Visit note: hire firm, robot demonstration units

The customer hires robots to trade fairs, schools and university labs. They want a humanoid right hand with three fingers and an opposed thumb, on a three-axis wrist and its own bench stand. It will gesture, shake hands and pass light things to visitors for six hours a day, and it will be knocked. They plan 100 a year and can pay for a works cost of about €4,500 each.

What they need:
- Close to a large human hand: palm up to 120 mm wide, and up to 225 mm from wrist face to longest fingertip.
- Whole unit up to 520 mm tall and 2.5 kg, to suit their carrying cases. Its foot fits a 130 mm circle and takes four M5 bolts into a bench that they drill themselves.
- Holds 0.1 kg at each fingertip, 0.4 kg in all.
- Digits go from straight to a fist within half a second, and also swing 15° to each side.
- The wrist tips at least 25° in every direction and turns at least 150° each way, at 150°/s or more.
- Gripping faces that hold a smooth cup and are kind to a visitor's hand.
- No leads on the digits or palm that a visitor could catch.
- Their bench gives 24 V DC at 5 A and 6 V DC at 10 A.
- One stop control on the unit cuts power to every drive. The hand may then sink, but must not damage itself or its wiring.
- Indoor use, 10 to 35 °C.

Hirers do break fingers. A technician should change a digit within 30 minutes using hand tools, without sending the unit back.

They have no preference about how any of this is achieved.

**Design reasoning**

**What a light fingertip load asks for**

The worst case for a digit is the thumb, if it lies level. With 0.1 kg on its pad, 85 mm from the knuckle, and a middle joint that follows the knuckle, the load works on about 112 mm. That is 0.98 N × 0.112 m = 0.11 N m. The digit's own weight brings it to 0.13 N m.

For the wrist, I put the whole hand (about 0.43 kg) and 0.4 kg of load at fingertip height and tip it by 30°. That gives 0.83 × 9.81 × 0.2 × sin 30° = 0.8 N m, which is pessimistic.

**Three digits in a 120 mm palm**

Tendons to motors in the stand would keep the palm slim. They would also have to cross a wrist that turns and tips, and a hire technician would have to re-tension them. I put the drives in the palm: small bus servos of 0.07 N m rated and 0.22 N m stall, each with its own driver and position sensor.

One servo per axis leaves about 0.07 N m for bending, half of what is needed. So two servos share each digit. Both rods down bends it; one up and one down swings it.

Back to back across the digit, two servos take 2 × 27.8 = 56 mm, and three such fingers overrun the palm. Side by side, with their shafts toward the palm, a pair is 24.2 mm wide. The knuckles can then stand 31 mm apart across the hand.

Each servo has a 5.5 mm crank. The rods pull on a horn 5.4 mm in front of the link's pin. With the digit straight, this gives 2 × 0.07 × 0.96 = 0.134 N m, just above the load. With the digit swung to one side it falls to about 0.13 N m, which only equals it.

The cranks are milled from aluminium 7075. At stall a rod pulls with at least 0.22 / 0.0055 = 40 N, at a ball 8 mm above the crank's back, while the crank grips only 2.4 mm of spline. I would not trust a print there.

A gimbal on a 6 mm steel axle swings in two plain bushings and carries the knuckle. A crossed four-bar curls the middle joint, so it needs no third servo, and no wire passes the knuckle. Gimbal, link and both finger cores are printed in PLA, with pin holes reamed in a jig. At 400 of each a year, moulds for these pieces would eat into the cost aim, and room temperature suits PLA outside the palm.

The soft skins are different. Our printer takes no soft filament, but 400 proximal shells and 400 fingertip shells a year justify moulds, so they are TPU of 90 Shore A. The palm shell is large and needs only 100 a year. For cost it is printed in PETG, though that is harder and slips more where a cup or a visitor's hand presses on the palm. So a 2 mm pad of soft rubber, 40 Shore A, is stuck to its front before the shell goes on the hand. The pad passes round the thumb's window and ends about 8 mm below the rim where the thumb closes onto the palm, so it costs no closing travel.

Each digit is a module on a printed frame, held by three screws. The fingers stand on an upright hand plate. The thumb lies level on the plate's foot, 30 mm above the wrist face and turned 18° outward.

**A wrist that leaves its motors behind**

A serial wrist is simpler to control. But the motors that suit this torque are 22 mm across and 80 mm long, so one laid across a 50 mm wrist sticks out on both sides, and the first axis must carry the other two. I choose a parallel wrist: three coaxial rings, each with an arm and a quarter-circle link to one platform. Turned together they turn the hand; turned against each other they tip it. All three motors hang side by side in the stand, which also saves height.

Each motor gives 0.4 N m rated. Gears of 17 and 66 teeth make that 0.4 × 3.88 = 1.55 N m at the ring. In its weakest direction the hand gets about 1 N m, against the 0.8 above. The gears are 42CrMo4, module 0.7.

If the links alone located the platform, their 10 mm bearings would take tilting moments. A central column with a 12 mm steel ball, held between bronze seats in the platform, takes thrust and side load instead. I estimate 140 N of side load at rated torque and twice that at peak. In the 5 mm neck this is 280 N × 10.5 mm / 12.3 mm³ = 240 MPa, against a yield of about 750 MPa for the tempered steel. Fatigue is still to be worked out, also at the wires' window in the aluminium foot, 34.5 mm below the ball's centre.

The platform's underside is a cone that meets this neck at 32°. The controller stays within 30°, and without power the hand sinks onto metal, clear of the wires. Two pins stop the turn at ±170°.

The three rings are one piece each with their hollow shafts, in aluminium 7075. They nest inside one another, each on two thin bearings, round a fixed steel tube. A shim picked to each measured pair sets the end float.

Mass settles the gear case. It holds about 115 cm³ of metal: 0.31 kg in aluminium, 0.9 kg in steel. Steel would take the unit past 2.5 kg. The stand around the motors is printed in PETG.

**Getting 8 A past a turning wrist**

Eight stalled servos draw 8 A at 6 V. The wrist's connector carries 4 A a pole, so I run two feeds, each with a 4 A fuse and its own splitter board for four servos. The six wires run loose in a PTFE liner up the tube and take the turn as twist. They leave through a window in the column, and are clipped and plugged on its flange. A separate loop to the platform takes only the tipping. A two-pole switch on the stand cuts both 6 V and 24 V.

**Building and mending it**

Digits are built and tested as modules. The lower sleeve bearings are pressed into their loose wheels on the bench, because later no anvil reaches them and the force would pass through the balls. Sleeves, lid and tube then go into the gear case as one unit. The case goes on the stand, followed by platform, legs and hand. The power board drops out with the stand's floor.

To change a finger, the technician removes four cover screws, three palm screws and three frame screws, and pulls two plugs. The thumb's screws enter from under the plate's foot, so the hand must also come off the wrist: three more screws and the feed plugs.

**Check against the brief**

- Palm width: met, about 105 mm of 120. Wrist face to longest fingertip: met, 203 mm of 225.
- Height: met, 257 + 203 = 460 mm of 520. Foot: met, 114 mm of 130, with four M5 holes.
- Mass: met on estimate, 2.2 kg of 2.5; to be weighed.
- 0.1 kg at each fingertip: to be tested. On paper the level thumb needs 0.13 N m to hold it and has 0.13 at rated torque, so there is no margin. Lifting adds friction and goes above rated torque for a moment, though well below stall. Before release the thumb needs stronger servos.
- 0.4 kg in all: met on paper, 0.8 N m against 1.
- Straight to fist: met on paper. 85° at the straight digit's 400°/s is 0.21 s; it slows as it closes, so the whole way takes about 0.3 s of the 0.5 allowed.
- Swing: each module gives ±20° while straight, so it is met when the fingers move together. A finger that swings alone toward its neighbour touches it first; there it is missed. The controller must swing the neighbours along with it; whether one finger must also swing alone is a question for the hire firm before the hand plate is released, as the fingers would have to stand further apart, which could push the palm past 120 mm.
- Wrist: met, 30° in every direction, ±170° of turn, at 180°/s, for 25°, 150° and 150°/s asked.
- Gripping faces: soft on the digits and, with the rubber pad, on the palm's front; the palm's rim, about 15 mm along each of its sides and the strip round the thumb stay hard; if a handshake presses there, the pad must grow. How hard a closing digit squeezes a hand has to be worked out. Grip on a cup: to be tested.
- Leads: met on digits and palm; missed at the wrist, where the loop is in the open and could be caught. Before release a soft sleeve, fixed to the palm and free to turn round the gear case, must cover it and the moving links. Its cut and its running edge have still to be worked out: when the hand tips by 30°, the palm's edge, 35 mm out, rises or sinks by 35 × sin 30° = 17.5 mm, and the links must not nip the slack. How freely the wrist turns and tips with it has to be tested over the full travel. The model doesn't have this sleeve yet.
- Supply: met, 3 A of 5 at 24 V and 8 A of 10 at 6 V at most.
- Stop: met for cutting every drive. Sinking onto the end stop without damage is to be tested with a full load. There are no brakes, so the digits may drop what they hold.
- 10 to 35 °C and six hours a day: missed on paper. In use the servos heat the closed palm with 6 V × 2 A = 12 W. Over some 0.023 m² of skin, at 10 W/m²K, that is about 50 K, and PLA softens near 60 °C. So the back cover needs vents, and all the palm's PLA pieces, the cover among them, a plastic that bears more heat. Then the brushed servos and the twisting wires are to be tested.
- Digit change in 30 minutes: to be tested with the wrist's sleeve on, as it must be freed from the palm first; the thumb is the slow one.
- Knocks: not shown. Nothing in a digit slips first, so what its PLA cores and servo gears bear has to be worked out and tested.
- Cost: not costed; it must be priced against €4,500 before release. Printed hand parts, small bus servos and a printed palm shell serve it.

Two more weak spots: the reamed fits add up to an estimated 3 mm of play at the fingertip, and PLA will creep in a hot van, so the cases must not be left in a parked van in warm weather, nor in the sun. The hire firm must be asked whether it can keep to that; if not, the PLA pieces need another plastic.

design.py (build123d, millimetres) builds the pieces and their assembly, and ends with product, the parts list, where each made piece names the folder of its shop programs. Its other words: bodies: what moves as one, the first standing still; joins: how the copies of a body hold; joints: a tree, each at 0 in the pose drawn; stops: copies that meet at the end of a range; loops: pins that close a linkage; couples: gears, screws, belts and cables; cables: drawn only; order: each copy with the way it comes from, and how far; show: about six seconds of the product at work; yearly: how many are made in a year; spec: the ratings, loads, sizes and flows of such a product; drives: what moves each axis; tools: tool points with their payload. Part 1 of 4:

FILE: design.py
"""Four-digit right robot hand with eight bus servos, on a three-axis parallel wrist."""

import functools
from math import acos, asin, atan2, cos, degrees, dist, exp, hypot, radians, sin, sqrt, tan

from build123d import *


# ---------------------------------------------------------------- sizes of a digit
# A digit's own frame: origin on the swing axis, X across, Y toward the back of the hand, Z toward the tip. Pairs are (y, z).
KNUCKLE = (-2.5, 11)  # proximal core on the gimbal
LINK_ROOT = (-7.5, 7)  # link on the gimbal
MIDDLE = (-4.5, 61)  # distal core on the proximal core
LINK_END = (0.5, 56.5)  # link on the distal core
HORN = (-12.9, 10)  # cross rod in the link
SWING_RANGE, BEND_RANGE = 20, 85  # of every module; the thumb closes onto the palm at 72, and a finger that swings alone meets its neighbour
PIN_D, PIN_TIGHT, PIN_FREE, ROD_FREE = 2, 1.985, 2.03, 2.1  # pins and their reamed holes; the cross rod's drilled hole
KNURL_D, KNURL_L = 2.05, 2.5  # on the pin's last end
EYE_R = 2.8
INNER_W, OUTER_W, LINK_W = 10, 16, 3  # gimbal and distal core, proximal core, link
SIDE_PLAY = 0.2
LINK_EYE_R, LINK_BAR, HORN_W = 2.5, 4, 10
LINK_BELLY, LINK_THROAT = (-3.7, 20, 3), (-12, 16.5, -4)  # the bar is deepest where it bends most, and a round throat leads into the horn
CORE_FRONT, CORE_BACK, CORE_EDGE = -7.3, 7.5, 1.4
CORE_FROM, CORE_TO, CHANNEL_BACK = 20, 50, 4.8  # the bridge between the proximal core's cheeks
STEM_ROWS, STEM_EDGE = [(65.6, 7, -6.8, 7.4), (96, 5.6, -4.3, 0.7)], 2  # the distal core's tapered stem: z, half width, front, back
SHELL_FIT, SHELL_DRAFT, SOCKET_END = 0.05, 1, 101  # the soft shells on their cores
SHELL_MATERIAL = "TPU"  # 90 Shore A; the digits' shells are moulded, since this shop's printer takes no soft filament
PALM_MATERIAL = "PETG"
ARCH_TOP, ARCH_BACK = 23.4, -4.2  # the proximal shell is cut away over the horn
GROOVE_END, GROOVE_SLOPE = 38, 0.13
SHELL_FULLNESS = 2.6
PROXIMAL_ROWS = [(17, 11, -10.8, 11.5), (30, 11.7, -10.8, 12.3), (43, 11.7, -10.4, 12.6), (56.4, 11.2, -9.7, 12.2)]  # z, half width, front, back
TIP_ROWS = [(65.6, 11, -9.7, 12), (74, 11.4, -10.8, 11.6), (82, 11.6, -12, 10.2), (89.5, 11.4, -13.2, 8), (96, 10.5, -13.8, 5.2), (101.2, 8.9, -13.4, 2.3),
            (105, 6.5, -12, -0.8), (107.1, 3.8, -10.1, -3.6), (108, 1.2, -8.1, -6)]
PROXIMAL_SCREW, TIP_SCREW = (2.5, 38), (-2, 82)
PROXIMAL_SEAT, TIP_SEAT, DIMPLE_FLARE = 9.5, 8.3, 15  # the shells' screw heads bear at the floor of flared dimples
M2_FREE, TAP_D, TAP_PILOT, TAP_FREE, TAP_HEAD = 2.2, 2.5, 2, 2.8, 5.2  # M2 bolts and 2.5 mm screws for plastics
LEAD_IN = 0.3

# Feetech SCS0009 case
SERVO_L, SERVO_W, SERVO_X, SERVO_TOP = 23.2, 12, 6.1, -11.7
SERVO_BOTTOM, SERVO_SEAT, SERVO_SHOULDER, SERVO_TOWER, SPLINE_END = 19.5, 2.5, -2, -5.3, -8.3
TAB_T, TAB_L, TAB_PITCH, TAB_PILOT = 1.6, 4.7, 28.5, 1.6
SPLINE_D, SPLINE_ROOT, SPLINE_TEETH, SPLINE_PRESS = 3.9, 3.5, 20, 0.01
CHIP_ROOM_D, CHIP_ROOM_L = 4.2, 0.5  # at the floor of the crank's socket
SERVO_MID = SERVO_TOP - SERVO_L / 2
SHAFT_Z = SERVO_TOP - SERVO_L + SERVO_W / 2
TAB_HOLES = [(side * SERVO_X, SERVO_MID + end * TAB_PITCH / 2) for end in (1, -1) for side in (1, -1)]

# crank, rod and ball links
CRANK_R, CRANK_REST, CRANK_BACK, CRANK_T, CRANK_END_R = 5.5, 31, -5.6, 5.5, 3.2
M2_NUT_H, HEAD_POCKET_D, HEAD_POCKET = 1.6, 4.4, 1.5
HUB_STEP, HUB_END = 0.5, 3  # the hub lies below the ball's seat, so that the rod passes over it at full bend
BALL_D, BALL_W, BALL_NECK, BALL_X = 4.8, 5, 2.7, 9  # M2 ball link of radio-controlled models
BALL_FLANGE_D, BALL_FLANGE_T = 4, 0.4
RING_D, RING_W, SHANK_D, SHANK_L, SHANK_THREAD = 6.2, 2, 3.6, 15, 7
PUSH_ROD_L, CROSS_ROD_L = 18, 27
SPACER_D, SPACER_L = 4, BALL_X - BALL_W / 2 - HORN_W / 2
BALL_Y = CRANK_BACK - CRANK_T - BALL_W / 2

# frame, cap and gimbal
BUSH_BORE, BUSH_D, BUSH_L, FLANGE_D, FLANGE_T = 6.04, 8, 4, 12, 1  # flanged plain bushing 6 x 8 x 4; pressed in, its bore is 6 E10, for an h9 shaft
WALL_T, WALL_R, REAR_WALL, FLANGE_ROOM = BUSH_L - FLANGE_T, 6.2, 11, 12.6
END_PLAY, HEAD_UNDER = 0.2, 6.7
AXLE_D, AXLE_SEAT, AXLE_PLAY, AXLE_THREAD = 6, 5.97, 0.2, 6.5  # steel, tight in the gimbal, tapped M2.5 at both ends
AXLE_FROM, AXLE_TO = SERVO_SEAT - BUSH_L - AXLE_PLAY, REAR_WALL + BUSH_L + AXLE_PLAY
WASHER_D, WASHER_T = 8, 0.8  # DIN 9021 M2.5
FRAME_W, FRAME_FOOT_W, FRAME_TOP, FRAME_END, FRAME_BACK = 24, 18, -0.5, -41, 21.5
POCKET_PLAY, CAP_END, BUTTRESS_TOP, FRAME_SLOPE_END, LEAD_WAY = 0.15, -6.6, 2, -4.5, 4.5
CAP_SCREWS = [(side * 9, -3.5) for side in (1, -1)]
FRAME_SCREWS = [(7.5, -8.2), (-7.5, -8.2), (0, -38)]
FRAME_PEGS, PEG_D, PEG_L, PEG_PLAY = [(0, -9), (0, -30)], 3, 1.5, 0.1

# ---------------------------------------------------------------- sizes of the palm
# The palm's own frame: origin in the middle of the wrist face.
FINGERS = {"index": (22.5, 95, 0), "middle": (-8.5, 90, 3), "ring": (-39.5, 78.5, 10)}  # x and z of the swing axis, and how far the frame fans out
THUMB_AT, THUMB_YAW = (18.5, -26.5, 30), 18
POSE = {"index": (-2, 0), "middle": (-7.3, 0), "ring": (-13.5, 0), "thumb": (-4, 4.5)}  # swing, bend
# z, left, right, front, back, fullness in front and behind, depth of the hollow
PALM_ROWS = [(3, -34, 37, -34, 29, 2.7, 3.2, 0), (24, -43.2, 40.5, -34, 30, 3.2, 3.8, 0.8), (46, -52.2, 43, -31.5, 31, 4.1, 4.5, 3),
             (68, -58.6, 44.5, -27, 31, 4.2, 5, 3.5), (90, -62.5, 44.4, -24, 31, 4.4, 5, 1.5), (112, -64.5, 42, -22, 30, 4.2, 5, 0.5)]
PALM_WALL, PALM_EDGE, HOLLOW_X, HOLLOW_W = 1.5, 3.5, -12, 20
RIM, RIM_Y, RIM_SLOPE = [(-72, 60.5), (-50, 73.6), (-22, 85.3), (11, 93.4), (52, 96)], -24, 0.17  # (x, z) at that y; it rises toward the back
WINDOW = [(17.5, 24, 9.5), (25.5, 24, 9.5), (29, 41, 8), (11.5, 42, 7.5)]  # (x, z, radius)
PALM_PAD = [(-20, 20, 6), (-10, 20, 6), (2, 48, -6), (22, 60, 6), (22, 80, 6), (-38, 67, 6)]  # (x, z, radius); it passes round the window, and ends below the place where the thumb closes
PAD_T, PAD_FILM = 2, 0.02  # the pad and its adhesive
SEAM_Y, SEAM_GAP = -6, 0.2  # between palm shell and back cover

# hand plate, wrist interface and splitters
INTERFACE_D, INTERFACE_T, FACE_HEAD_D, FACE_HEAD_SUNK = 49.6, 4.7, 6.2, 1.9
LUG_X, LUG_W, LUG_T, LUG_H, LUG_PLAY, TOE_SCREW = 8.2, 8, 4.5, 8, 0.15, (0, -20.5)  # the hand plate is screwed to two lugs of the interface from behind, and at its toe from above
INSERT_D, INSERT_L = 4, 4  # M3 heat-set inserts
GUSSETS, GUSSET_T, GUSSET_L, GUSSET_H = (23.5, -29.7), 2.5, 23, 17
PLATE_T, PLATE_PLAY, PLATE_RISE, HEAD_SUNK = 4, 0.4, 1.5, 2.1
FOOT_TOP, PLATE_BACK = THUMB_AT[2] - FRAME_BACK, FRAME_BACK + PLATE_T
FOOT_W, FOOT_L, FOOT_R, FOOT_X = 64, 55, 22, 1
UPRIGHT = [(26, INTERFACE_T), (32, 24), (37.5, 52), (39, 72), (38, 110), (-58, 110), (-54, 72), (-48, 52), (-34.5, 24), (-24, INTERFACE_T)]  # (x, z)
POSTS, POST_D, POST_END, BOSS_D, BOSS_SOCKET = [(-31, 30), (-10.5, 43.8), (35.3, 51.5)], 7.6, -13, 5.4, 1.5
BOSS_PLAY, POST_ROOM = 0.15, 0.5  # round the palm shell's bosses; what two of the posts add to it, for the prints' scatter
COVER_SCREWS, COVER_GRIP, COVER_BOSS_D = [(7, 93), (-25, 85.5), (26, 28), (2, 34)], 1.8, 8
RIB_FANS, RIB_W, RIB_H, RIB_L = (0, 6.5), 4.4, 5, 18  # ribs between the fingers, under the upper two screws
SERVO_WINDOW, SERVO_WINDOW_Z = (20, 13), -19.5
HOOK_X, HOOK_Z, HOOK_W, HOOK_H, HOOK_T, HOOK_GAP = 11, 38, 4, 8, 2, 3.2  # a hook keeps the index's two leads off the thumb's cranks
BOARD_T, BOARD_HOLE, BOARD_POST_D, BOARD_LIFT = 1.6, 2.7, 5, 3
SPLITTER_W, SPLITTER_L, SPLITTER_HOLES = 23, 26, [(-8, -9.8), (8, 9.8)]
SERVO_HEADERS, FEED_HEADER = [(-5.6, 9.3), (-5.6, 3.1), (5.6, 3.1), (5.6, -9.3)], (-3.1, -2.3)
SPLITTER_FLAT, SPLITTER_UPRIGHT = (-15, -10), (-15, 26)  # (x, y) on the foot, (x, z) on the upright
HEADER_PITCH, HEADER_W, HEADER_H, HEADER_FLOOR, PLUG_TOP = 2.5, 4.9, 6, 1, 8  # Molex SPOX 5267 header and 5264 plug
FEED_L, FEED_W, FEED_LATCH, FEED_H, FEED_FLOOR, FEED_TOP = 8.4, 3.5, (5.2, 4.6), 8.5, 2.5, 15.6  # Molex Nano-Fit header 105309 and plug 105307, three poles

# ---------------------------------------------------------------- sizes of the wrist
# The wrist's own frame: origin at its centre of rotation.
PIVOTS = (180, 300, 60)  # where the links meet the platform; each arm stands a quarter turn clockwise from its pivot
ELBOW_ANGLE = 54  # of the elbow axes from straight down
# Whichever way the hand tips, the platform's mouth comes down on the column's neck at STOP_ANGLE from upright, clear of the wires; the controller stays within 30.
# Two pins stop the turn.
STOP_ANGLE, YAW_RANGE = 32, 170
LEAN_RANGE = 2 * degrees(asin(sin(radians(STOP_ANGLE / 2)) / sin(radians(ELBOW_ANGLE))))  # about the slanted elbow, to that stop
PLATFORM_D, PLATFORM_TOP, PLATFORM_UNDER, EDGE = 50, 6, -7, 0.5
SPIGOT_D, SPIGOT_H, FACE_PCD, FACE_SCREWS, FACE_DOWEL, FACE_THREAD = 20, 2, 38, (90, 210, 330), 30, 8.5
M3_FREE, M3_HEAD, M3_SUNK, DOWEL_D, DOWEL_L, DOWEL_OUT = 3.4, 6, 3.2, 3, 10, 3
DOWEL_TIGHT, DOWEL_FREE = DOWEL_D - 0.02, DOWEL_D + 0.02
CABLE_HOLE_D, CABLE_HOLE, CABLE_HOLE_EDGE = 12, (16.5, 145), 0.8  # it passes the wrist plug and each feed plug; radius and angle
ARC_IN, ARC_OUT, ARC_W, ARC_BULGE = 29, 35, 13, 1
PIVOT_BEARING, PIVOT_SEAT, PIVOT_RELIEF = (3, 10, 4), 10.03, 8  # 623: bore, outside, width; it is set in its seat with retaining compound
PIVOT_FACE, STANDOFF_D, NOSE_D, NOSE_L, SHIM_T = 24, 7.8, 5, 3, 1
ARM_IN, ARM_OUT, ARM_W, ARM_HEAD_W, ARM_SEAT, ARM_HEEL = 28.5, 35.5, 10, 8, 30, 1.5
ARM_FOOT, ARM_ROOT, ARM_FOOT_W, ARM_FOOT_HEIGHTS = 19.5, 25, 20, (8.5, 10, 12)  # each foot lies on a flat of its ring
ARM_DOWEL_PITCH, ARM_DOWEL_IN, ARM_THREAD, ARM_DRILLED = 14.4, 4, 6.6, 7.7  # two dowels place it
ARM_HOLE_D, ARM_HOLE_MOUTH = 3, 4  # through the two longer arms, level with the top ring
ARM_FACE, M4_FREE, M4_HEAD = ARC_OUT + SHIM_T, 4.5, 7.5
RING_OUT, RING_GAP = 44, 0.5
RING_TOP, RING_HEIGHTS = -40.5, (8.5, 16, 16)
RING_TOPS = [RING_TOP - sum(RING_HEIGHTS[:k]) - k * RING_GAP for k in range(3)]
RING_UNDERS = [top - high for top, high in zip(RING_TOPS, RING_HEIGHTS)]

# The column turns with the top ring. Its ball is shut in the platform, between a seat below and a screwed cup above.
COLUMN_D, COLUMN_TOP, FLANGE_H, FLANGE_EDGE, FLANGE_SEAM = 12, -16, 2.5, 1, 0.3
FLANGE_TOP = RING_TOP + FLANGE_H
FLANGE_PILOT_D, FLANGE_PILOT_H, FLANGE_RECESS, FLANGE_BORE, FLANGE_BORE_TOP = 28, 0.8, 1, 7, -30.5
FLANGE_PCD, FLANGE_SCREWS, FLANGE_DOWEL, FLANGE_THREAD, FLANGE_DOWEL_IN = 34, (30, 150, 270), 210, 6.5, 5.7
FLANGE_HOLE, SUNK_HEAD_D = 2.7, 5.6  # ISO 10642 M2.5
COLUMN_BALL, BALL_FACE, BALL_KEY, BALL_KEY_L, COLUMN_NECK, NECK_BLEND, NECK_END, COLUMN_CONE, SHOULDER_D = 12, 5.4, 4, 3.5, 5, 1.5, -10.5, -15, 10
STUD_D, STUD_L, STUD_PILOT_D, STUD_PILOT_L, STUD_RUN_OUT = 6, 13, 7, 2.5, 1.7
SOCKET_D, SEAT_H, THROAT_D, CUP_D, CUP_PILOT_L, CUP_TOP, CUP_KEY = 14.5, 3.5, 10.8, 16, 3, 7.8, 5  # the cup's thread is M16 x 1

# The wires leave the column by a window, and are clipped to its flange on both sides of the wrist plug. Places on the flange have the window on X.
WIRE_D, WINDOW_ANGLE, WINDOW_D, WINDOW_RISE, WIRE_BEND = 1.3, 345, 5.6, 3.5, 5.3
GROMMET_BORE, GROMMET_L, GROMMET_LIP, GROMMET_PRESS, SPLIT_GROMMET_L, GRIP_BORE = 4.3, 2.5, 1, 0.1, 11, 3.7  # six wires are 3.9 across
CLIP_W, CLIP_FOOT, CLIP_SCREW, LOOP_CLIP = 4.4, 2, 6, (12.5, 150)  # radius and angle of the clip that the loop starts from
WRIST_PLUG_AT, WRIST_PLUG_L, WRIST_POLE_PITCH, SOCKET_SIZE, PLUG_SIZE, SOCKET_EAR = (2, 11.8), 12, 2, (7, 5.8, 7.6), (9, 4.6, 6.4), (-3, -5.5)  # on edge

# sleeves, gears and motors
SLEEVE_BEARINGS = [(10, 19, 5), (17, 23, 4), (25, 32, 4)]  # 6800, 6703, 6705
SLEEVE_BORES, SEAT_RELIEFS, RACE_STEP, OUTER_NECK = (10.8, 17.5, 26), (16, 21, 29.5), 1.4, 33
SEAT_PRESS, SEAT_SLIP, HOUSING_PRESS, END_FLOAT = 0.01, 0.02, 0.015, 0.05  # an upper bearing is tight on its shaft (k5), a lower one in its wheel (N7); their other rings slide
BEARING_SHIM = 0.6  # under each upper bearing's outer ring; it is picked to the measured stack from 0.3 to 1.2, in steps of 0.02, so that the pair keeps 0.03 to 0.05 of float
BEARING_TOPS = [RING_TOP - FLANGE_RECESS, *RING_TOPS[1:]]
MODULE, WHEEL_TEETH, PINION_TEETH, WHEEL_W, PINION_W, BACKLASH = 0.7, 66, 17, 6, 7, 0.06  # steel on steel, greased for life
WHEEL_H, WHEEL_HUB, WHEEL_BORES, WHEEL_PRESS, WHEEL_FLAT = 12, 43, (15, 21.6, 30), 0.03, 0.7  # each is pressed on the flatted end of its sleeve
WHEEL_PITCH = WHEEL_H + RING_GAP
CASE_D, CASE_BORE, CASE_FLOOR_T, LID_T, LID_PCD, LID_SPIGOT, LID_DOWEL, LID_SCREW_L = 88, 73, 6, 5, 80, 1.5, 60, 10
LID_HOLE = OUTER_NECK + 0.8  # a gap seal, filled with grease
CASE_TOP = RING_UNDERS[2] - ARM_HEEL - 1 - LID_T
WHEEL_TOPS = [CASE_TOP - 2 * LID_SPIGOT - (2 - k) * WHEEL_PITCH for k in range(3)]
WHEEL_UNDERS = [top - WHEEL_H for top in WHEEL_TOPS]
CASE_FLOOR = WHEEL_UNDERS[0] - 3.5
CASE_UNDER = CASE_FLOOR - CASE_FLOOR_T
MOTOR_R = MODULE * (WHEEL_TEETH + PINION_TEETH) / 2
MOTOR_ANGLES = (270, 30, 150)
MOTOR_D, MOTOR_L = 22, 50 + 30  # motor with its controller, and gearhead
MOTOR_PILOT, MOTOR_PILOT_H, MOTOR_PCD, MOTOR_SHAFT, MOTOR_SHAFT_L, SHAFT_FLAT = 12, 2, 19, 4, 14, 1.5
PINION_BEARING, PINION_FLANGE, PINION_BODY, PINION_FLOAT = (8, 12, 3.5), (13.6, 0.8), 9.2, 0.05  # MF128, one in the case's floor and one in its lid
CASE_SCREWS = (90, 210, 330)
CASE_STEP, CASE_BOSS_D, CASE_BOSS_END, COLUMN_SHANK_D, COLUMN_THREAD, COLUMN_NUT_H = 8, 18, CASE_UNDER - 9, 8, 10, 4
SHANK_FLAT, SHANK_FLAT_L, SHANK_SCREW_L, SHANK_SCREW_ANGLE = 3.5, 5, 5, 90  # a set screw in the boss keeps the tube from turning
SHIM_BORE, SHIM_OUT = 8.1, 12.4
STOP_R, STOP_OUT = DOWEL_D / 2 / sin(radians(180 - YAW_RANGE) / 2), 3  # a pin under the lowest wheel meets one in the case's floor
MAGNET_D, MAGNET_H, MAGNET_HOLE, SENSOR_ANGLE, SENSOR_R = 4, 3, 4.1, 210, 28.2  # a magnet in each wheel's hub faces its Hall switch when the wrist is at zero
SENSOR_BOARD_W, SENSOR_BOARD_TOP, SENSOR_BOARD_END, SENSOR_PADS_Y = 18, 16.5, -24, -20  # from the middle switch
SENSOR_HOLES = [(0, end * WHEEL_PITCH / 2) for end in (1, -1)]
SENSOR_POST_W, SENSOR_POST_T, SENSOR_POST_PITCH, SENSOR_WAY, SENSOR_LEAD_HOLE = 24, 5.8, 19, (13, 9), 5
COLUMN_BORE, COLLAR_H, COLLAR_ROOM = 5, 1.2, 0.7
LINER_BORE, LINER_D, LINER_FLARE, LINER_FROM_TUBE = 4.3, 4.7, 7.5, 2  # loose in the tube; it hangs by its flared end, under the column's foot

# stand and its electrics
STAND_H, STAND_WALL, STAND_FOOT_D, STAND_FLOOR, STAND_BOLT_PCD = MOTOR_L + 32, 2, 114, 4, 101
FLOOR_SCREWS, FLOOR_PCD, FLOOR_EAR_W, FLOOR_PLAY, FLOOR_BOSS_H = (30, 150, 270), 92, 8, 0.3, 12
VENT_W, VENT_H, VENT_STEP, VENT_LEVELS = 2.5, 14, 8, (21, 53, 85)
PANEL_Y, PANEL_W, SWITCH_Z, SWITCH_CUT = 44.5, 36, 44, (19.2, 13)  # the switch stands upright
POWER_BOARD_D, POWER_BOARD_EDGE, POWER_BOARD_Z, POWER_HOLES = 78, PANEL_Y + 1.5, 8, [(-27, 21), (27, 21), (0, -33)]
INLET_W, INLET_L, INLET_H, INLET_PITCH, INLET_MOUTH = 29.4, 9.2, 7.3, 3.5, 8  # Phoenix MC 1.5 header, eight poles; on a tongue of the board, its mouth proud of the panel
INLET_Y = POWER_BOARD_EDGE - INLET_MOUTH
MOTOR_HEADERS, HAND_HEADERS, SENSOR_HEADER = [(17, -12), (17, -4), (17, 4)], [(-18, 1), (-8, 1)], (15, -22)
ANCHOR_POST, ANCHOR_POST_D, ANCHOR_H = (-19, -13), 6, 30  # it carries the clip that holds the feed wires' lower end
SWITCH_TABS, SWITCH_DEEP = (9, 7), 18  # from tab to tab of one pole, and from pole to pole
SWITCH_HEADER, SWITCH_PITCH, SWITCH_PIN_HOLE, SWITCH_PLUG_FLOOR, SWITCH_PLUG_TOP = (0, 20), 3.96, 1.7, 3.2, 16.5  # JST VH, four poles
CENTRE = STAND_H - CASE_UNDER  # above the bench
FACE = CENTRE + PLATFORM_TOP


# ---------------------------------------------------------------- outlines and sections
def polar(r, angle, about=(0, 0)):
    return about[0] + r * cos(radians(angle)), about[1] + r * sin(radians(angle))


def bearing_of(a, b):
    return degrees(atan2(b[1] - a[1], b[0] - a[0]))


def tangents(corners):
    """The straight runs of a belt laid anticlockwise round corners (u, v, r); r is negative in a hollow and 0 at a sharp corner."""
    runs = []
    for a, b in zip(corners, corners[1:] + corners[:1]):
        normal = bearing_of(a, b) - degrees(acos((a[2] - b[2]) / dist(a[:2], b[:2])))
        runs.append((polar(a[2], normal, a), polar(b[2], normal, b), normal))
    return runs


def outline(corners):
    """The face inside that belt."""
    runs, edges = tangents(corners), []
    for corner, before, after in zip(corners, runs[-1:] + runs, runs):
        if corner[2]:
            turn = (after[2] - before[2]) % 360 - 360 * (corner[2] < 0)
            edges.append(Edge.make_three_point_arc(before[1], polar(corner[2], before[2] + turn / 2, corner), after[0]))
        edges.append(Edge.make_line(after[0], after[1]))
    return Face(Wire(edges))


def at_y(y):
    """A sketch plane across Y, with X and Z as its axes; it faces the palm."""
    return Plane.XZ.offset(-y)


def closed_curve(points):
    return Wire([Edge.make_spline([Vector(p) for p in points], periodic=True, parameters=list(range(len(points) + 1)))])


def squircle(angle, fullness):
    """A point on a full oval of half-axes 1."""
    c, s = cos(radians(angle)), sin(radians(angle))
    r = (abs(c) ** fullness + abs(s) ** fullness) ** (-1 / fullness)
    return r * c, r * s


def digit_skin(rows):
    oval = [squircle(90 + 15 * k, SHELL_FULLNESS) for k in range(24)]
    return Solid.make_loft([closed_curve([(half * u, (front + back) / 2 + (back - front) / 2 * v, z) for u, v in oval]) for z, half, front, back in rows])


def octagon(half, front, back, edge):
    return [(half - edge, front), (half, front + edge), (half, back - edge), (half - edge, back), (edge - half, back), (-half, back - edge), (-half, front + edge), (edge - half, front)]


def taper(rows, edge, grow=0.0):
    """A straight taper of eight sides through rows (z, half width, front, back)."""
    return Solid.make_loft([Wire.make_polygon([(x, y, z) for x, y in octagon(half + grow, front - grow, back + grow, edge)]) for z, half, front, back in rows], ruled=True)


def stem_row(z):
    share = (z - STEM_ROWS[0][0]) / (STEM_ROWS[1][0] - STEM_ROWS[0][0])
    return tuple(a + share * (b - a) for a, b in zip(*STEM_ROWS))


def cross_hole(at, d, width):
    """A hole across the digit with a lead-in at both mouths, inside a BuildPart."""
    with Locations(Plane.YZ):
        with Locations(at):
            Cylinder(d / 2, width + 2, mode=Mode.SUBTRACT)
    with Locations(*[Plane((side * width / 2, *at), z_dir=(side, 0, 0)) for side in (1, -1)]):
        Cone(d / 2, d / 2 + LEAD_IN, LEAD_IN, align=DOWN, mode=Mode.SUBTRACT)


UP, DOWN = (Align.CENTER, Align.CENTER, Align.MIN), (Align.CENTER, Align.CENTER, Align.MAX)


# ---------------------------------------------------------------- made pieces of a digit
def make_finger_frame():
    with BuildPart() as frame:
        w, foot, pocket_top, pocket_end = FRAME_W / 2, FRAME_FOOT_W / 2, SERVO_TOP + POCKET_PLAY, SERVO_TOP - SERVO_L - POCKET_PLAY
        with BuildSketch(at_y(FRAME_BACK)):
            Polygon((-w, FRAME_TOP), (-w, SERVO_MID), (-foot, pocket_end), (-foot, FRAME_END), (foot, FRAME_END), (foot, pocket_end), (w, SERVO_MID), (w, FRAME_TOP), align=None)
        extrude(amount=FRAME_BACK - SERVO_SEAT)
        with BuildSketch(at_y(FRAME_BACK)):  # rear bearing wall
            add(outline([(0, 0, WALL_R), (-w, FRAME_TOP, 0), (0, CAP_END - 1, 0), (w, FRAME_TOP, 0)]))
        extrude(amount=FRAME_BACK - REAR_WALL)
        with BuildSketch(Plane.YZ):  # the wall's buttress slopes down to the back
            Polygon((REAR_WALL + WALL_T, WALL_R + 0.5), (REAR_WALL + WALL_T, BUTTRESS_TOP), (FRAME_BACK, FRAME_SLOPE_END), (FRAME_BACK, WALL_R + 0.5), align=None)
        extrude(amount=FRAME_W, both=True, mode=Mode.SUBTRACT)
        with BuildSketch(at_y(SERVO_BOTTOM + POCKET_PLAY)):  # servo pocket
            with Locations((0, SERVO_MID)):
                Rectangle(FRAME_W + 2, pocket_top - pocket_end)
        extrude(amount=FRAME_BACK, mode=Mode.SUBTRACT)
        with BuildSketch(at_y(SERVO_BOTTOM + POCKET_PLAY)):  # ways for the two leads
            with Locations(*[(side * SERVO_X, FRAME_END) for side in (1, -1)]):
                Rectangle(LEAD_WAY + 2, 2 * (pocket_end - FRAME_END) + 1)
        extrude(amount=LEAD_WAY, mode=Mode.SUBTRACT)
        with BuildSketch(at_y(REAR_WALL)):  # cradle for the gimbal's hub
            Circle(WALL_R)
        extrude(amount=REAR_WALL, mode=Mode.SUBTRACT)
        with Locations(Plane((0, REAR_WALL + WALL_T, 0), z_dir=(0, 1, 0))):  # the bushing goes in from behind
            CounterSinkHole(BUSH_D / 2, BUSH_D / 2 + LEAD_IN, WALL_T, 90)
            Cylinder(FLANGE_ROOM / 2, FRAME_BACK, align=UP, mode=Mode.SUBTRACT)
        with Locations(at_y(SERVO_SEAT)):
            with Locations(*CAP_SCREWS):
                Hole(TAP_PILOT / 2, 7)
            with Locations(*TAB_HOLES):
                Hole(TAB_PILOT / 2, 6)
        with Locations(at_y(FRAME_BACK)):
            with Locations(*FRAME_SCREWS):
                Cylinder(TAP_PILOT / 2, 7, align=UP, mode=Mode.SUBTRACT)
            with Locations(*FRAME_PEGS):
                Cylinder(PEG_D / 2 + PEG_PLAY, PEG_L + 0.5, align=UP, mode=Mode.SUBTRACT)
    return frame.part


def make_frame_cap():
    with BuildPart() as cap:
        w = FRAME_W / 2
        with BuildSketch(at_y(SERVO_SEAT)):
            add(outline([(0, 0, WALL_R), (-w, FRAME_TOP, 0), (-w, CAP_END, 0), (w, CAP_END, 0), (w, FRAME_TOP, 0)]))
            with Locations(*CAP_SCREWS):
                Circle(TAP_FREE / 2, mode=Mode.SUBTRACT)
        extrude(amount=WALL_T)
        with Locations(at_y(SERVO_SEAT - WALL_T)):
            CounterSinkHole(BUSH_D / 2, BUSH_D / 2 + LEAD_IN, WALL_T, 90)
    return cap.part


def make_gimbal():
    with BuildPart() as gimbal:
        front, back = SERVO_SEAT + END_PLAY, REAR_WALL - END_PLAY
        with BuildSketch(Plane.YZ):
            add(outline([(front, 0, 0), (back, 0, 0), (back - 4, 9, 4), (*KNUCKLE, EYE_R), (*LINK_ROOT, EYE_R - 0.2), (-3.5, HEAD_UNDER, 0), (front, HEAD_UNDER, 0)]))
        extrude(amount=INNER_W / 2, both=True)
        with BuildSketch(at_y(back)):  # hub
            Circle(INNER_W / 2)
        extrude(amount=back - front)
        with BuildSketch(Plane.YZ):  # slot for the link
            with Locations((KNUCKLE[0] + EYE_R - 10, HEAD_UNDER + 7)):
                Rectangle(20, 20)
            with Locations((0, 0)):
                Rectangle(7, 2 * HEAD_UNDER - 1, mode=Mode.SUBTRACT)
        extrude(amount=LINK_W / 2 + SIDE_PLAY, both=True, mode=Mode.SUBTRACT)
        with Locations(at_y(front)):  # the axle's seat
            CounterSinkHole(AXLE_SEAT / 2, AXLE_SEAT / 2 + LEAD_IN, back - front, 90)
        cross_hole(KNUCKLE, PIN_FREE, INNER_W)
        cross_hole(LINK_ROOT, PIN_TIGHT, INNER_W)
    return gimbal.part


AXLE_L = AXLE_TO - AXLE_FROM


def make_gimbal_axle():
    with BuildPart() as axle:
        Cylinder(AXLE_D / 2, AXLE_L, align=UP)
        chamfer(axle.edges().filter_by(GeomType.CIRCLE), LEAD_IN)
        for end in (Plane.XY.offset(AXLE_L), -Plane.XY):
            tapped_hole(end, TAP_D, 0.45, AXLE_THREAD, AXLE_L)
    return axle.part


def make_finger_link():
    with BuildPart() as link:
        with BuildSketch(Plane.YZ):
            add(outline([(*LINK_ROOT, LINK_BAR / 2), LINK_BELLY, (*LINK_END, LINK_BAR / 2)]))
            add(outline([(*LINK_ROOT, LINK_EYE_R), (*HORN, LINK_EYE_R)]))
            add(outline([(*HORN, LINK_EYE_R), (*LINK_ROOT, LINK_BAR / 2), (*LINK_END, LINK_BAR / 2), LINK_THROAT]))  # web behind the horn
            with Locations(LINK_END):
                Circle(LINK_EYE_R)
        extrude(amount=LINK_W / 2, both=True)
        with BuildSketch(Plane.YZ):
            with Locations(HORN):
                Circle(LINK_EYE_R + 0.1)
        extrude(amount=HORN_W / 2, both=True)
        cross_hole(LINK_ROOT, PIN_FREE, LINK_W)
        cross_hole(LINK_END, PIN_FREE, LINK_W)
        cross_hole(HORN, ROD_FREE, HORN_W)
    return link.part


def make_proximal_core():
    with BuildPart() as core:
        with BuildSketch(Plane.YZ):
            add(outline([(*KNUCKLE, EYE_R + 0.2), (CORE_BACK + 1, CORE_FROM + 2, 0), (CORE_BACK + 1, CORE_TO + 1, 0), (*MIDDLE, EYE_R - 0.05), (CORE_FRONT - 0.5, CORE_TO, 0), (CORE_FRONT - 0.5, CORE_FROM + 8, 0)]))
        extrude(amount=OUTER_W, both=True)
        with BuildSketch():
            Polygon(*octagon(OUTER_W / 2, CORE_FRONT, CORE_BACK, CORE_EDGE), align=None)
        extrude(amount=2 * MIDDLE[1], mode=Mode.INTERSECT)
        with Locations((0, 0, CORE_FROM - 15), (0, 0, CORE_TO + 15)):  # forks
            Box(INNER_W + 2 * SIDE_PLAY, 30, 30, mode=Mode.SUBTRACT)
        with Locations((0, CHANNEL_BACK - 10, MIDDLE[1] / 2)):  # channel for the link
            Box(LINK_W + 1, 20, MIDDLE[1], mode=Mode.SUBTRACT)
        cross_hole(KNUCKLE, PIN_TIGHT, OUTER_W)
        cross_hole(MIDDLE, PIN_TIGHT, OUTER_W)
        with Locations(Plane.YZ):
            with Locations(PROXIMAL_SCREW):
                Cylinder(TAP_PILOT / 2, OUTER_W, mode=Mode.SUBTRACT)
    return core.part


def make_distal_core():
    with BuildPart() as core:
        shoulder, _, front, back = STEM_ROWS[0]
        with BuildSketch(Plane.YZ):
            add(outline([(*MIDDLE, EYE_R), (*LINK_END, EYE_R), (back - 1, shoulder - 2, 0), (back - 1, shoulder, 0), (front, shoulder, 0)]))
        extrude(amount=INNER_W / 2, both=True)
        add(taper(STEM_ROWS, STEM_EDGE))
        with BuildSketch(Plane.YZ):  # slot for the link
            with Locations((0, LINK_END[1] + LINK_EYE_R + 0.6 - 10)):
                Rectangle(20, 20)
            with Locations(MIDDLE):
                Circle(2.2, mode=Mode.SUBTRACT)
        extrude(amount=LINK_W / 2 + SIDE_PLAY, both=True, mode=Mode.SUBTRACT)
        cross_hole(MIDDLE, PIN_FREE, INNER_W)
        cross_hole(LINK_END, PIN_TIGHT, INNER_W)
        with Locations(Plane.YZ):
            with Locations(TIP_SCREW):
                Cylinder(TAP_PILOT / 2, OUTER_W, mode=Mode.SUBTRACT)
    return core.part


def spline_teeth(less=0.0):
    """The servo's output, 20 teeth on 3.9 mm."""
    return [polar(((SPLINE_ROOT + 0.05 if k % 2 else SPLINE_D) - less) / 2, 180 * k / SPLINE_TEETH) for k in range(2 * SPLINE_TEETH)]


def crank_outline():
    return outline([(0, 0, CRANK_END_R + 0.3), (CRANK_R, 0, CRANK_END_R)])


def make_crank():
    """About the servo's shaft, Z toward the palm from the crank's back, the arm along X."""
    with BuildPart() as crank:
        with BuildSketch():
            add(crank_outline())
            Circle(M2_FREE / 2, mode=Mode.SUBTRACT)
            with Locations((CRANK_R, 0)):  # tapped M2 for the ball's bolt
                Circle(1, mode=Mode.SUBTRACT)
        extrude(amount=CRANK_T)
        with BuildSketch():
            Polygon(*spline_teeth(SPLINE_PRESS), align=None)
        extrude(amount=CRANK_BACK - SPLINE_END, mode=Mode.SUBTRACT)
        with Locations((0, 0, CRANK_BACK - SPLINE_END)):  # the broach runs out here
            Cylinder(CHIP_ROOM_D / 2, CHIP_ROOM_L, align=DOWN, mode=Mode.SUBTRACT)
        Cone(SPLINE_D / 2 + 0.1, SPLINE_D / 2 + 0.1 - LEAD_IN, LEAD_IN, align=UP, mode=Mode.SUBTRACT)
        with Locations((0, 0, CRANK_T)):
            Cylinder(HEAD_POCKET_D / 2, HEAD_POCKET, align=DOWN, mode=Mode.SUBTRACT)
        with Locations((HUB_END, 0, CRANK_T)):
            Box(2 * CRANK_R, 2 * CRANK_R, HUB_STEP, align=(Align.MAX, Align.CENTER, Align.MAX), mode=Mode.SUBTRACT)
    return crank.part


def make_ball_spacer():
    with BuildPart() as spacer:
        Cylinder(SPACER_D / 2, SPACER_L, align=UP)
        Hole(M2_FREE / 2)
    return spacer.part


def side_screw_seats(at, seat):
    with Locations(*[Plane((side * seat, *at), z_dir=(side, 0, 0)) for side in (1, -1)]):
        Cone(TAP_HEAD / 2, TAP_HEAD / 2 + 10 * tan(radians(DIMPLE_FLARE)), 10, align=UP, mode=Mode.SUBTRACT)
        Cylinder(TAP_FREE / 2, seat, align=DOWN, mode=Mode.SUBTRACT)


def proximal_room(start, end):
    """The room in the proximal shell between two heights: snug on the core at the shell's far end, and widening toward its base."""
    with BuildPart() as room:
        grow = lambda z: (PROXIMAL_ROWS[-1][0] - z) * tan(radians(SHELL_DRAFT / 2))
        add(taper([(z, OUTER_W / 2 + grow(z), CORE_FRONT - grow(z), CORE_BACK + grow(z)) for z in (start, end)], CORE_EDGE, SHELL_FIT))
        add(taper([(z, LINK_W / 2 + 0.5 + grow(z), CORE_FRONT - GROOVE_SLOPE * (GROOVE_END - z), 0) for z in (start, GROOVE_END)], 0.3))  # groove for the link
    return room.part


def proximal_arch(half_width):
    """What is cut away over the horn."""
    with BuildPart() as arch:
        base = PROXIMAL_ROWS[0][0]
        with BuildSketch(Plane.YZ):
            Polygon((ARCH_BACK + 1, base - 1), (PROXIMAL_ROWS[0][2], ARCH_TOP), (-15, ARCH_TOP + 4), (-15, base - 1), align=None)
        extrude(amount=half_width, both=True)
    return arch.part


def make_proximal_shell():
    with BuildPart() as shell:
        add(digit_skin(PROXIMAL_ROWS))
        add(proximal_room(PROXIMAL_ROWS[0][0] - 1, MIDDLE[1]), mode=Mode.SUBTRACT)
        add(proximal_arch(OUTER_W), mode=Mode.SUBTRACT)
        side_screw_seats(PROXIMAL_SCREW, PROXIMAL_SEAT)
    return shell.part


def fingertip_room(start):
    """The socket for the stem, from that height on; it leaves a cushion of air behind the pad and before the stem's end"""
    base, _, front, _ = STEM_ROWS[0]
    rows = [(z, half, front + (z - base) * tan(radians(SHELL_DRAFT)), back) for z, half, _, back in map(stem_row, (start, SOCKET_END))]
    return taper(rows, STEM_EDGE, SHELL_FIT)


def make_fingertip_shell():
    with BuildPart() as shell:
        add(digit_skin(TIP_ROWS))
        add(fingertip_room(MIDDLE[1]), mode=Mode.SUBTRACT)
        side_screw_seats(TIP_SCREW, TIP_SEAT)
    return shell.part


# ---------------------------------------------------------------- bought pieces of a digit
def make_servo_case():
    """In the digit's frame, on its middle plane."""
    with BuildPart() as case:
        with BuildSketch(at_y(SERVO_BOTTOM)):
            with Locations((0, SERVO_MID)):
                RectangleRounded(SERVO_W, SERVO_L, 0.6)
        extrude(amount=SERVO_BOTTOM - SERVO_SHOULDER)
        with BuildSketch(at_y(SERVO_SEAT)):
            with Locations((0, SERVO_MID)):
                RectangleRounded(SERVO_W - 0.4, SERVO_L + 2 * TAB_L, 1.5)
                with GridLocations(1, TAB_PITCH, 1, 2):
                    Circle(M2_FREE / 2, mode=Mode.SUBTRACT)
        extrude(amount=TAB_T)
        with BuildSketch(at_y(SERVO_SHOULDER)):  # gear tower
            add(outline([(0, SHAFT_Z, SERVO_W / 2 - 0.3), (0, SHAFT_Z + 6, 2.5)]))
        extrude(amount=SERVO_SHOULDER - SERVO_TOWER)
        with Locations(at_y(SERVO_TOWER)):
            with Locations((0, SHAFT_Z)):
                Hole(SPLINE_ROOT / 2 + 0.03, 6)
    return case.part


def make_servo_output():
    """Z toward the palm from the top of the gear tower."""
    with BuildPart() as output:
        Cylinder(SPLINE_ROOT / 2, 5.9, align=DOWN)
        Cylinder(SPLINE_ROOT / 2, SERVO_TOWER - SPLINE_END, align=UP)
        with BuildSketch(Plane.XY.offset(0.1)):
            Polygon(*spline_teeth(), align=None)
        extrude(amount=SERVO_TOWER - SPLINE_END - 0.1)
        with Locations((0, 0, SERVO_TOWER - SPLINE_END)):
            Hole(1, 4.5)
    return output.part


def make_link_socket():
    """The ball link's plastic eye: ball at the origin, bolt along Z, shank along X."""
    with BuildPart() as socket:
        Cylinder(RING_D / 2, RING_W)
        with BuildSketch(Plane.XZ):
            Polygon((2, 0), (SHANK_L, 0), (SHANK_L, SHANK_D / 2), (6.5, SHANK_D / 2), (3.5, RING_W / 2 - 0.05), (2, RING_W / 2 - 0.05), align=None)
        revolve(axis=Axis.X)
        Sphere(BALL_D / 2 + 0.03, mode=Mode.SUBTRACT)
        with Locations(Plane.YZ.offset(SHANK_L)):
            Hole(1, SHANK_THREAD)
    return socket.part


def make_link_ball():
    with BuildPart() as ball:
        Sphere(BALL_D / 2)
        Cylinder(BALL_NECK / 2, BALL_W)
        with Locations((0, 0, -BALL_W / 2)):  # the flange bears on the plastic
            Cylinder(BALL_FLANGE_D / 2, BALL_FLANGE_T, align=UP)
        Hole(1.02)
    return ball.part


def make_bushing():
    """The flange lies on z = 0, the sleeve below it."""
    with BuildPart() as bushing:
        Cylinder(FLANGE_D / 2, FLANGE_T, align=UP)
        Cylinder(BUSH_D / 2, WALL_T, align=DOWN)
        Hole(BUSH_BORE / 2)
    return bushing.part


def make_washer(bore, outside, thick):
    with BuildPart() as washer:
        Cylinder(outside / 2, thick, align=UP)
        Hole(bore / 2)
    return washer.part


def make_screw(d, length, head_d, head_h, drive="cross", point=0.0):
    """Pan or button head with a cross recess or a socket, or a cap screw ("cap")."""
    with BuildPart() as screw:
        Cylinder(head_d / 2, head_h, align=UP)
        if drive == "cap":
            chamfer(screw.edges().sort_by(Axis.Z)[-1], 0.08 * d)
        else:
            fillet(screw.edges().sort_by(Axis.Z)[-1], 0.75 * head_h)
        Cylinder(d / 2, length, align=DOWN)
        tip = screw.edges().sort_by(Axis.Z)[0]
        if point:
            with Locations((0, 0, -length)):
                Cylinder(d, point, align=UP, mode=Mode.SUBTRACT)
                Cone(0.1 * d, d / 2, point, align=UP)
        else:
            chamfer(tip, 0.12 * d)
        with BuildSketch(Plane.XY.offset(head_h)):
            if drive == "cross":
                Rectangle(d, 0.25 * d)
                Rectangle(0.25 * d, d)
            else:
                RegularPolygon((0.38 if drive == "cap" else 0.33) * d, 6, major_radius=False)
        extrude(amount=-0.55 * head_h, mode=Mode.SUBTRACT)
    return screw.part


def make_tapping_screw(d, length):
    return make_screw(d, length, 1.92 * d, 0.83 * d, point=0.8 * d)


def make_sunk_screw(d, length, head_d):
    """Countersunk, with a socket; its top on z = 0."""
    with BuildPart() as screw:
        Cylinder(d / 2, length, align=DOWN)
        chamfer(screw.edges().sort_by(Axis.Z)[0], 0.1 * d)
        Cone(d / 2, head_d / 2, (head_d - d) / 2, align=DOWN)
        with BuildSketch():
            RegularPolygon(0.3 * d, 6, major_radius=False)
        extrude(amount=-0.45 * d, mode=Mode.SUBTRACT)
    return screw.part


def make_nut(d, across, high):
    with BuildPart() as nut:
        with BuildSketch():
            RegularPolygon(across / 2, 6, major_radius=False)
            Circle(d / 2, mode=Mode.SUBTRACT)
        extrude(amount=high)
    return nut.part


def make_insert():
    with BuildPart() as insert:
        Cylinder(INSERT_D / 2, INSERT_L, align=DOWN)
        Hole(1.5)
    return insert.part


def make_knurled_pin(length):
    with BuildPart() as pin:
        add(make_pin(PIN_D, length))
        with BuildSketch(Plane.XY.offset(length - KNURL_L)):
            Polygon(*[polar((PIN_D - 0.05 if k % 2 else KNURL_D) / 2, 15 * k) for k in range(24)], align=None)
        extrude(amount=KNURL_L - LEAD_IN)
    return pin.part


def make_pin(d, length, align=UP):
    """Dowel pin; with align=DOWN, threaded rod or set screw."""
    with BuildPart() as pin:
        Cylinder(d / 2, length, align=align)
        chamfer(pin.edges().filter_by(GeomType.CIRCLE), 0.1 * d)
    return pin.part


# ---------------------------------------------------------------- made pieces of the palm
FRAMES = {name: Pos(x, 0, z) * Rot(0, -fan, 0) for name, (x, z, fan) in FINGERS.items()}
FRAMES["thumb"] = Pos(*THUMB_AT) * Rot(0, 0, THUMB_YAW) * Rot(90, 0, 0) * Rot(0, 0, 180)
SPLITTERS = [Pos(*SPLITTER_FLAT, FOOT_TOP + BOARD_LIFT + 1), Pos(SPLITTER_UPRIGHT[0], FRAME_BACK - BOARD_LIFT, SPLITTER_UPRIGHT[1]) * Rot(90, 0, 0) * Rot(0, 0, 180)]


def on_frame_back(frame, points):
    """Planes on a finger frame's back, facing away from it."""
    return [frame * Plane((x, FRAME_BACK, z), z_dir=(0, 1, 0)).location for x, z in points]


def palm_section(row, inset):
    z, left, right, front, back, full_front, full_back, hollow = row
    points = []
    for angle in range(0, 360, 9):
        u, v = squircle(angle, full_back if angle < 180 else full_front)
        x = (left + right) / 2 + ((right - left) / 2 - 1.05 * inset) * u
        y = (front + back) / 2 + ((back - front) / 2 - inset) * v
        points.append((x, y + hollow * min(v, 0) ** 2 * exp(-(((x - HOLLOW_X) / HOLLOW_W) ** 2)), z))
    return closed_curve(points)

@functools.cache
def palm_body(inset=0.0):
    """The palm's skin, or the room so far inside it."""
    with BuildPart() as body:
        add(Solid.make_loft([palm_section(row, inset) for row in PALM_ROWS]))
        if inset:
            split(bisect_by=Plane.XY.offset(PALM_ROWS[0][0] + min(inset, PALM_WALL)))
        fillet(body.faces().sort_by(Axis.Z)[0].edges(), PALM_EDGE - inset)
    return body.part


def above_rim(rise=0.0):
    with BuildSketch(at_y(-45)) as side:
        with BuildLine():
            rim = [(x, z + rise + RIM_SLOPE * (-45 - RIM_Y)) for x, z in RIM]
            Spline(rim)
            Polyline(rim[-1], (rim[-1][0], 130), (rim[0][0], 130), rim[0])
        make_face()
    return Solid.extrude(side.sketch.face(), Vector(0, 90, 90 * RIM_SLOPE))


def palm_room(bosses, d, y, length):
    """The room inside the skin, less round bosses along Y."""
    with BuildPart() as room:
        add(palm_body(PALM_WALL))
        with BuildSketch(at_y(y)):
            with Locations(*bosses):
                Circle(d / 2)
        extrude(amount=length, mode=Mode.SUBTRACT)
    return room.part


def trim_skin(side):
    """Leaves the front (-1) or back (1) half of the palm, below its rim and clear of the wrist interface, inside a BuildPart."""
    with Locations((0, SEAM_Y + side * (SEAM_GAP / 2 - 100), 0)):
        Box(200, 200, 300, mode=Mode.SUBTRACT)
    add(above_rim(), mode=Mode.SUBTRACT)
    with BuildSketch() as opening:
        Circle(INTERFACE_D / 2 + 0.5)
        if side > 0:
            Rectangle(INTERFACE_D + 1, 2 * SEAM_GAP - SEAM_Y, align=(Align.CENTER, Align.MAX))
    extrude(opening.sketch, amount=INTERFACE_T + 1, mode=Mode.SUBTRACT)


def make_palm_shell():
    with BuildPart() as shell:
        boss_end = POST_END + BOSS_SOCKET
        add(palm_body())
        trim_skin(-1)
        with BuildSketch(at_y(POST_END - 2)):
            add(outline(WINDOW))
        extrude(amount=30, mode=Mode.SUBTRACT)
        with Locations(at_y(boss_end)):
            with Locations(*POSTS):
                Cylinder(TAP_PILOT / 2, 7, align=UP, mode=Mode.SUBTRACT)
        add(palm_room(POSTS, BOSS_D, boss_end, 30), mode=Mode.SUBTRACT)  # bosses
    return shell.part


def make_palm_pad():
    """Soft rubber sheet, stuck to the palm shell's front."""
    with BuildPart() as pad:
        with BuildSketch(at_y(POST_END)):
            add(outline(PALM_PAD))
        extrude(amount=40)
        add(Pos(0, -PAD_T - PAD_FILM, 0) * palm_body(), mode=Mode.INTERSECT)
        add(Pos(0, -PAD_FILM, 0) * palm_body(), mode=Mode.SUBTRACT)
    return pad.part


def make_back_cover():
    with BuildPart() as cover:
        add(palm_body())
        trim_skin(1)
        with Locations(at_y(PLATE_BACK + COVER_GRIP)):
            with Locations(*COVER_SCREWS):
                Cylinder(TAP_HEAD / 2, 15, align=DOWN, mode=Mode.SUBTRACT)
                Cylinder(TAP_FREE / 2, COVER_GRIP + 1, align=UP, mode=Mode.SUBTRACT)
        add(palm_room(COVER_SCREWS, COVER_BOSS_D, PLATE_BACK, -15), mode=Mode.SUBTRACT)
    return cover.part


POST_SEAT = POST_END + BOSS_SOCKET + 2
FRAME_SEATS = [seat * Pos(0, 0, (FOOT_TOP - INTERFACE_T if name == "thumb" else PLATE_T) - HEAD_SUNK) for name, frame in FRAMES.items() for seat in on_frame_back(frame, FRAME_SCREWS)]
SPLITTER_POSTS = [board * Pos(*hole) for board in SPLITTERS for hole in SPLITTER_HOLES]
LUGS = [(side * LUG_X, FRAME_BACK - LUG_T / 2) for side in (1, -1)]
INSERTS = [*[Plane((x, FRAME_BACK, INTERFACE_T + LUG_H / 2), z_dir=(0, 1, 0)).location for x, _ in LUGS], Pos(*TOE_SCREW, INTERFACE_T)]
INTERFACE_SEATS = [insert * Pos(0, 0, grip) for insert, grip in zip(INSERTS, (PLATE_T, PLATE_T, FOOT_TOP - INTERFACE_T))]
SPLIT_GROMMET_FLANGE = CABLE_HOLE_D + 2 * GROMMET_LIP


def post_sections(d):
    """Across the three posts. The one by the thumb places the palm shell, the far one is slotted toward it and keeps the shell from turning, and the middle one is wider all round."""
    far, middle, near = POSTS
    with BuildSketch() as sections:
        with Locations(near):
            Circle(d / 2)
        with Locations(far):
            SlotCenterToCenter(POST_ROOM, d, rotation=bearing_of(far, near))
        with Locations(middle):
            Circle((d + POST_ROOM) / 2)
    return sections.sketch


def make_hand_plate():
    """An upright for the three fingers on a foot for the thumb."""
    with BuildPart() as plate:
        with BuildSketch(at_y(PLATE_BACK)):
            Polygon(*UPRIGHT, align=None)
        extrude(amount=PLATE_T)
        with BuildSketch(Plane.XY.offset(INTERFACE_T)):
            with Locations((FOOT_X, PLATE_BACK - FOOT_L / 2)):
                RectangleRounded(FOOT_W, FOOT_L, FOOT_R)
        extrude(amount=FOOT_TOP - INTERFACE_T)
        with BuildSketch(*[Plane.YZ.offset(x) for x in GUSSETS]):
            Polygon((FRAME_BACK, FOOT_TOP), (FRAME_BACK, FOOT_TOP + GUSSET_H), (FRAME_BACK - GUSSET_L, FOOT_TOP), (FRAME_BACK - GUSSET_L, INTERFACE_T), (FRAME_BACK - 8, INTERFACE_T), align=None)
        extrude(amount=GUSSET_T)
        with BuildSketch(at_y(PLATE_BACK)):
            add(post_sections(POST_D))
        extrude(amount=PLATE_BACK - POST_END)
        with BuildSketch(at_y(FRAME_BACK)):
            for at, fan in zip(COVER_SCREWS, RIB_FANS):
                with Locations(at):
                    Rectangle(RIB_W, 2 * RIB_L, rotation=fan)
            with Locations(*COVER_SCREWS[2:]):
                Circle(BOSS_D / 2)
        extrude(amount=RIB_H)
        with BuildSketch(Plane.YZ.offset(HOOK_X)):  # hook, open at the top
            with Locations((FRAME_BACK, HOOK_Z + HOOK_H)):
                Rectangle(HOOK_GAP + HOOK_T, HOOK_H + HOOK_T, align=Align.MAX)
                Rectangle(HOOK_GAP, HOOK_H, align=Align.MAX, mode=Mode.SUBTRACT)
        extrude(amount=HOOK_W / 2, both=True)
        with BuildSketch(at_y(PLATE_BACK)):
            for x, z, fan in FINGERS.values():
                with Locations(polar(SERVO_WINDOW_Z, 90 + fan, (x, z))):
                    RectangleRounded(*SERVO_WINDOW, 3, rotation=fan)
        extrude(amount=PLATE_T, mode=Mode.SUBTRACT)
        with Locations(*[peg for frame in FRAMES.values() for peg in on_frame_back(frame, FRAME_PEGS)]):
            Cone(PEG_D / 2 - LEAD_IN, PEG_D / 2, PEG_L, align=DOWN)
        with Locations(*SPLITTER_POSTS):
            Cylinder(BOARD_POST_D / 2, BOARD_LIFT + 2, align=DOWN)
            Hole(TAP_PILOT / 2, 7)
        with Locations(*FRAME_SEATS):
            Cylinder(TAP_HEAD / 2, HEAD_SUNK, align=UP, mode=Mode.SUBTRACT)
            Cylinder(TAP_FREE / 2, PLATE_T - HEAD_SUNK, align=DOWN, mode=Mode.SUBTRACT)
        for d, y in ((TAP_HEAD, POST_SEAT), (TAP_FREE, POST_END)):  # ways for the palm screws' heads and shanks
            with BuildSketch(at_y(PLATE_BACK)):
                add(post_sections(d))
            extrude(amount=PLATE_BACK - y, mode=Mode.SUBTRACT)
        with BuildSketch(at_y(POST_END)):  # sockets for the palm shell's bosses
            add(post_sections(BOSS_D + 2 * BOSS_PLAY))
        extrude(amount=-BOSS_SOCKET, mode=Mode.SUBTRACT)
        with Locations(at_y(PLATE_BACK)):
            with Locations(*COVER_SCREWS):
                Cylinder(TAP_PILOT / 2, 7, align=UP, mode=Mode.SUBTRACT)
        with Locations(*INTERFACE_SEATS):
            Cylinder(M3_FREE / 2, PLATE_T, align=DOWN, mode=Mode.SUBTRACT)
        with BuildSketch(Plane.XY.offset(INTERFACE_T)):  # windows for the lugs, and the wires' hole
            with Locations(*[(x, y - LUG_PLAY / 2) for x, y in LUGS]):
                Rectangle(LUG_W + 2 * LUG_PLAY, LUG_T + LUG_PLAY)
            with Locations(polar(*CABLE_HOLE)):
                Circle(CABLE_HOLE_D / 2)
        extrude(amount=FOOT_TOP - INTERFACE_T, mode=Mode.SUBTRACT)
        add(above_rim(PLATE_RISE), mode=Mode.SUBTRACT)
        add(palm_body(PALM_WALL + PLATE_PLAY), mode=Mode.INTERSECT)
    return plate.part


def make_wrist_interface():
    """It is screwed to the platform from above, before the hand plate is put on it."""
    with BuildPart() as interface:
        Cylinder(INTERFACE_D / 2, INTERFACE_T, align=UP)
        chamfer(interface.edges().sort_by(Axis.Z)[0], LEAD_IN)
        with Locations(*[(*at, INTERFACE_T) for at in LUGS]):
            Box(LUG_W, LUG_T, LUG_H, align=UP)
        chamfer(interface.edges().group_by(Axis.Z)[-1], EDGE)
        with BuildSketch():  # recess for the spigot, open to the wires' hole
            Circle(SPIGOT_D / 2 + 0.15)
            with Locations(polar(SPIGOT_D / 2, CABLE_HOLE[1])):
                Rectangle(CABLE_HOLE_D / 2, CABLE_HOLE_D / 2, rotation=CABLE_HOLE[1])
        extrude(amount=SPIGOT_H + 0.3, mode=Mode.SUBTRACT)
        with Locations(*INSERTS):
            Hole(INSERT_D / 2, INTERFACE_T)
        with Locations(*[(*polar(FACE_PCD / 2, angle), INTERFACE_T) for angle in FACE_SCREWS]):
            Hole(M3_FREE / 2)
            Cylinder(FACE_HEAD_D / 2, FACE_HEAD_SUNK, align=DOWN, mode=Mode.SUBTRACT)
        with Locations(polar(FACE_PCD / 2, FACE_DOWEL)):
            Hole(DOWEL_D / 2 + 0.1, INTERFACE_T)
        with Locations((*polar(*CABLE_HOLE), INTERFACE_T)):  # the hand plate shuts the grommet's flange in
            Hole(CABLE_HOLE_D / 2)
            Cylinder(SPLIT_GROMMET_FLANGE / 2 + 0.1, GROMMET_LIP, align=DOWN, mode=Mode.SUBTRACT)
    return interface.part


def make_splitter_board():
    with BuildPart() as board:
        with BuildSketch():
            RectangleRounded(SPLITTER_W, SPLITTER_L, 1)
            with Locations(*SPLITTER_HOLES):
                Circle(BOARD_HOLE / 2, mode=Mode.SUBTRACT)
        extrude(amount=BOARD_T)
    return board.part


# ---------------------------------------------------------------- bought plugs and sockets
def make_header(poles):
    """Shrouded, with a keyway; it stands on z = 0."""
    with BuildPart() as header:
        length = HEADER_PITCH * (poles + 1) - 0.1
        Box(length, HEADER_W, HEADER_H, align=UP)
        with Locations((0, 0, HEADER_FLOOR)):
            Box(length - 1.2, HEADER_W - 1.2, HEADER_H, align=UP, mode=Mode.SUBTRACT)
        with Locations((0, HEADER_W / 2, HEADER_FLOOR)):
            Box(2, 2, HEADER_H, align=UP, mode=Mode.SUBTRACT)
    return header.part


def make_plug(poles):
    with BuildPart() as plug:
        with Locations((0, 0, HEADER_FLOOR)):
            Box(HEADER_PITCH * (poles + 1) - 1.28, HEADER_W - 1.18, PLUG_TOP - HEADER_FLOOR, align=UP)
        with Locations((0, HEADER_W / 2 - 0.5, HEADER_FLOOR)):
            Box(1.8, 1, PLUG_TOP - HEADER_FLOOR, align=UP)
    return plug.part


def make_feed_header():
    """It stands on z = 0, the catch for the plug's latch toward -Y."""
    with BuildPart() as header:
        Box(FEED_L, FEED_W, FEED_H, align=UP)
        with Locations((0, -FEED_W / 2, 0)):
            Box(FEED_LATCH[0], FEED_LATCH[1] - FEED_W / 2, FEED_FLOOR, align=(Align.CENTER, Align.MAX, Align.MIN))
        with Locations((0, 0, FEED_FLOOR)):
            Box(FEED_L - 1, FEED_W - 1, FEED_H, align=UP, mode=Mode.SUBTRACT)
    return header.part
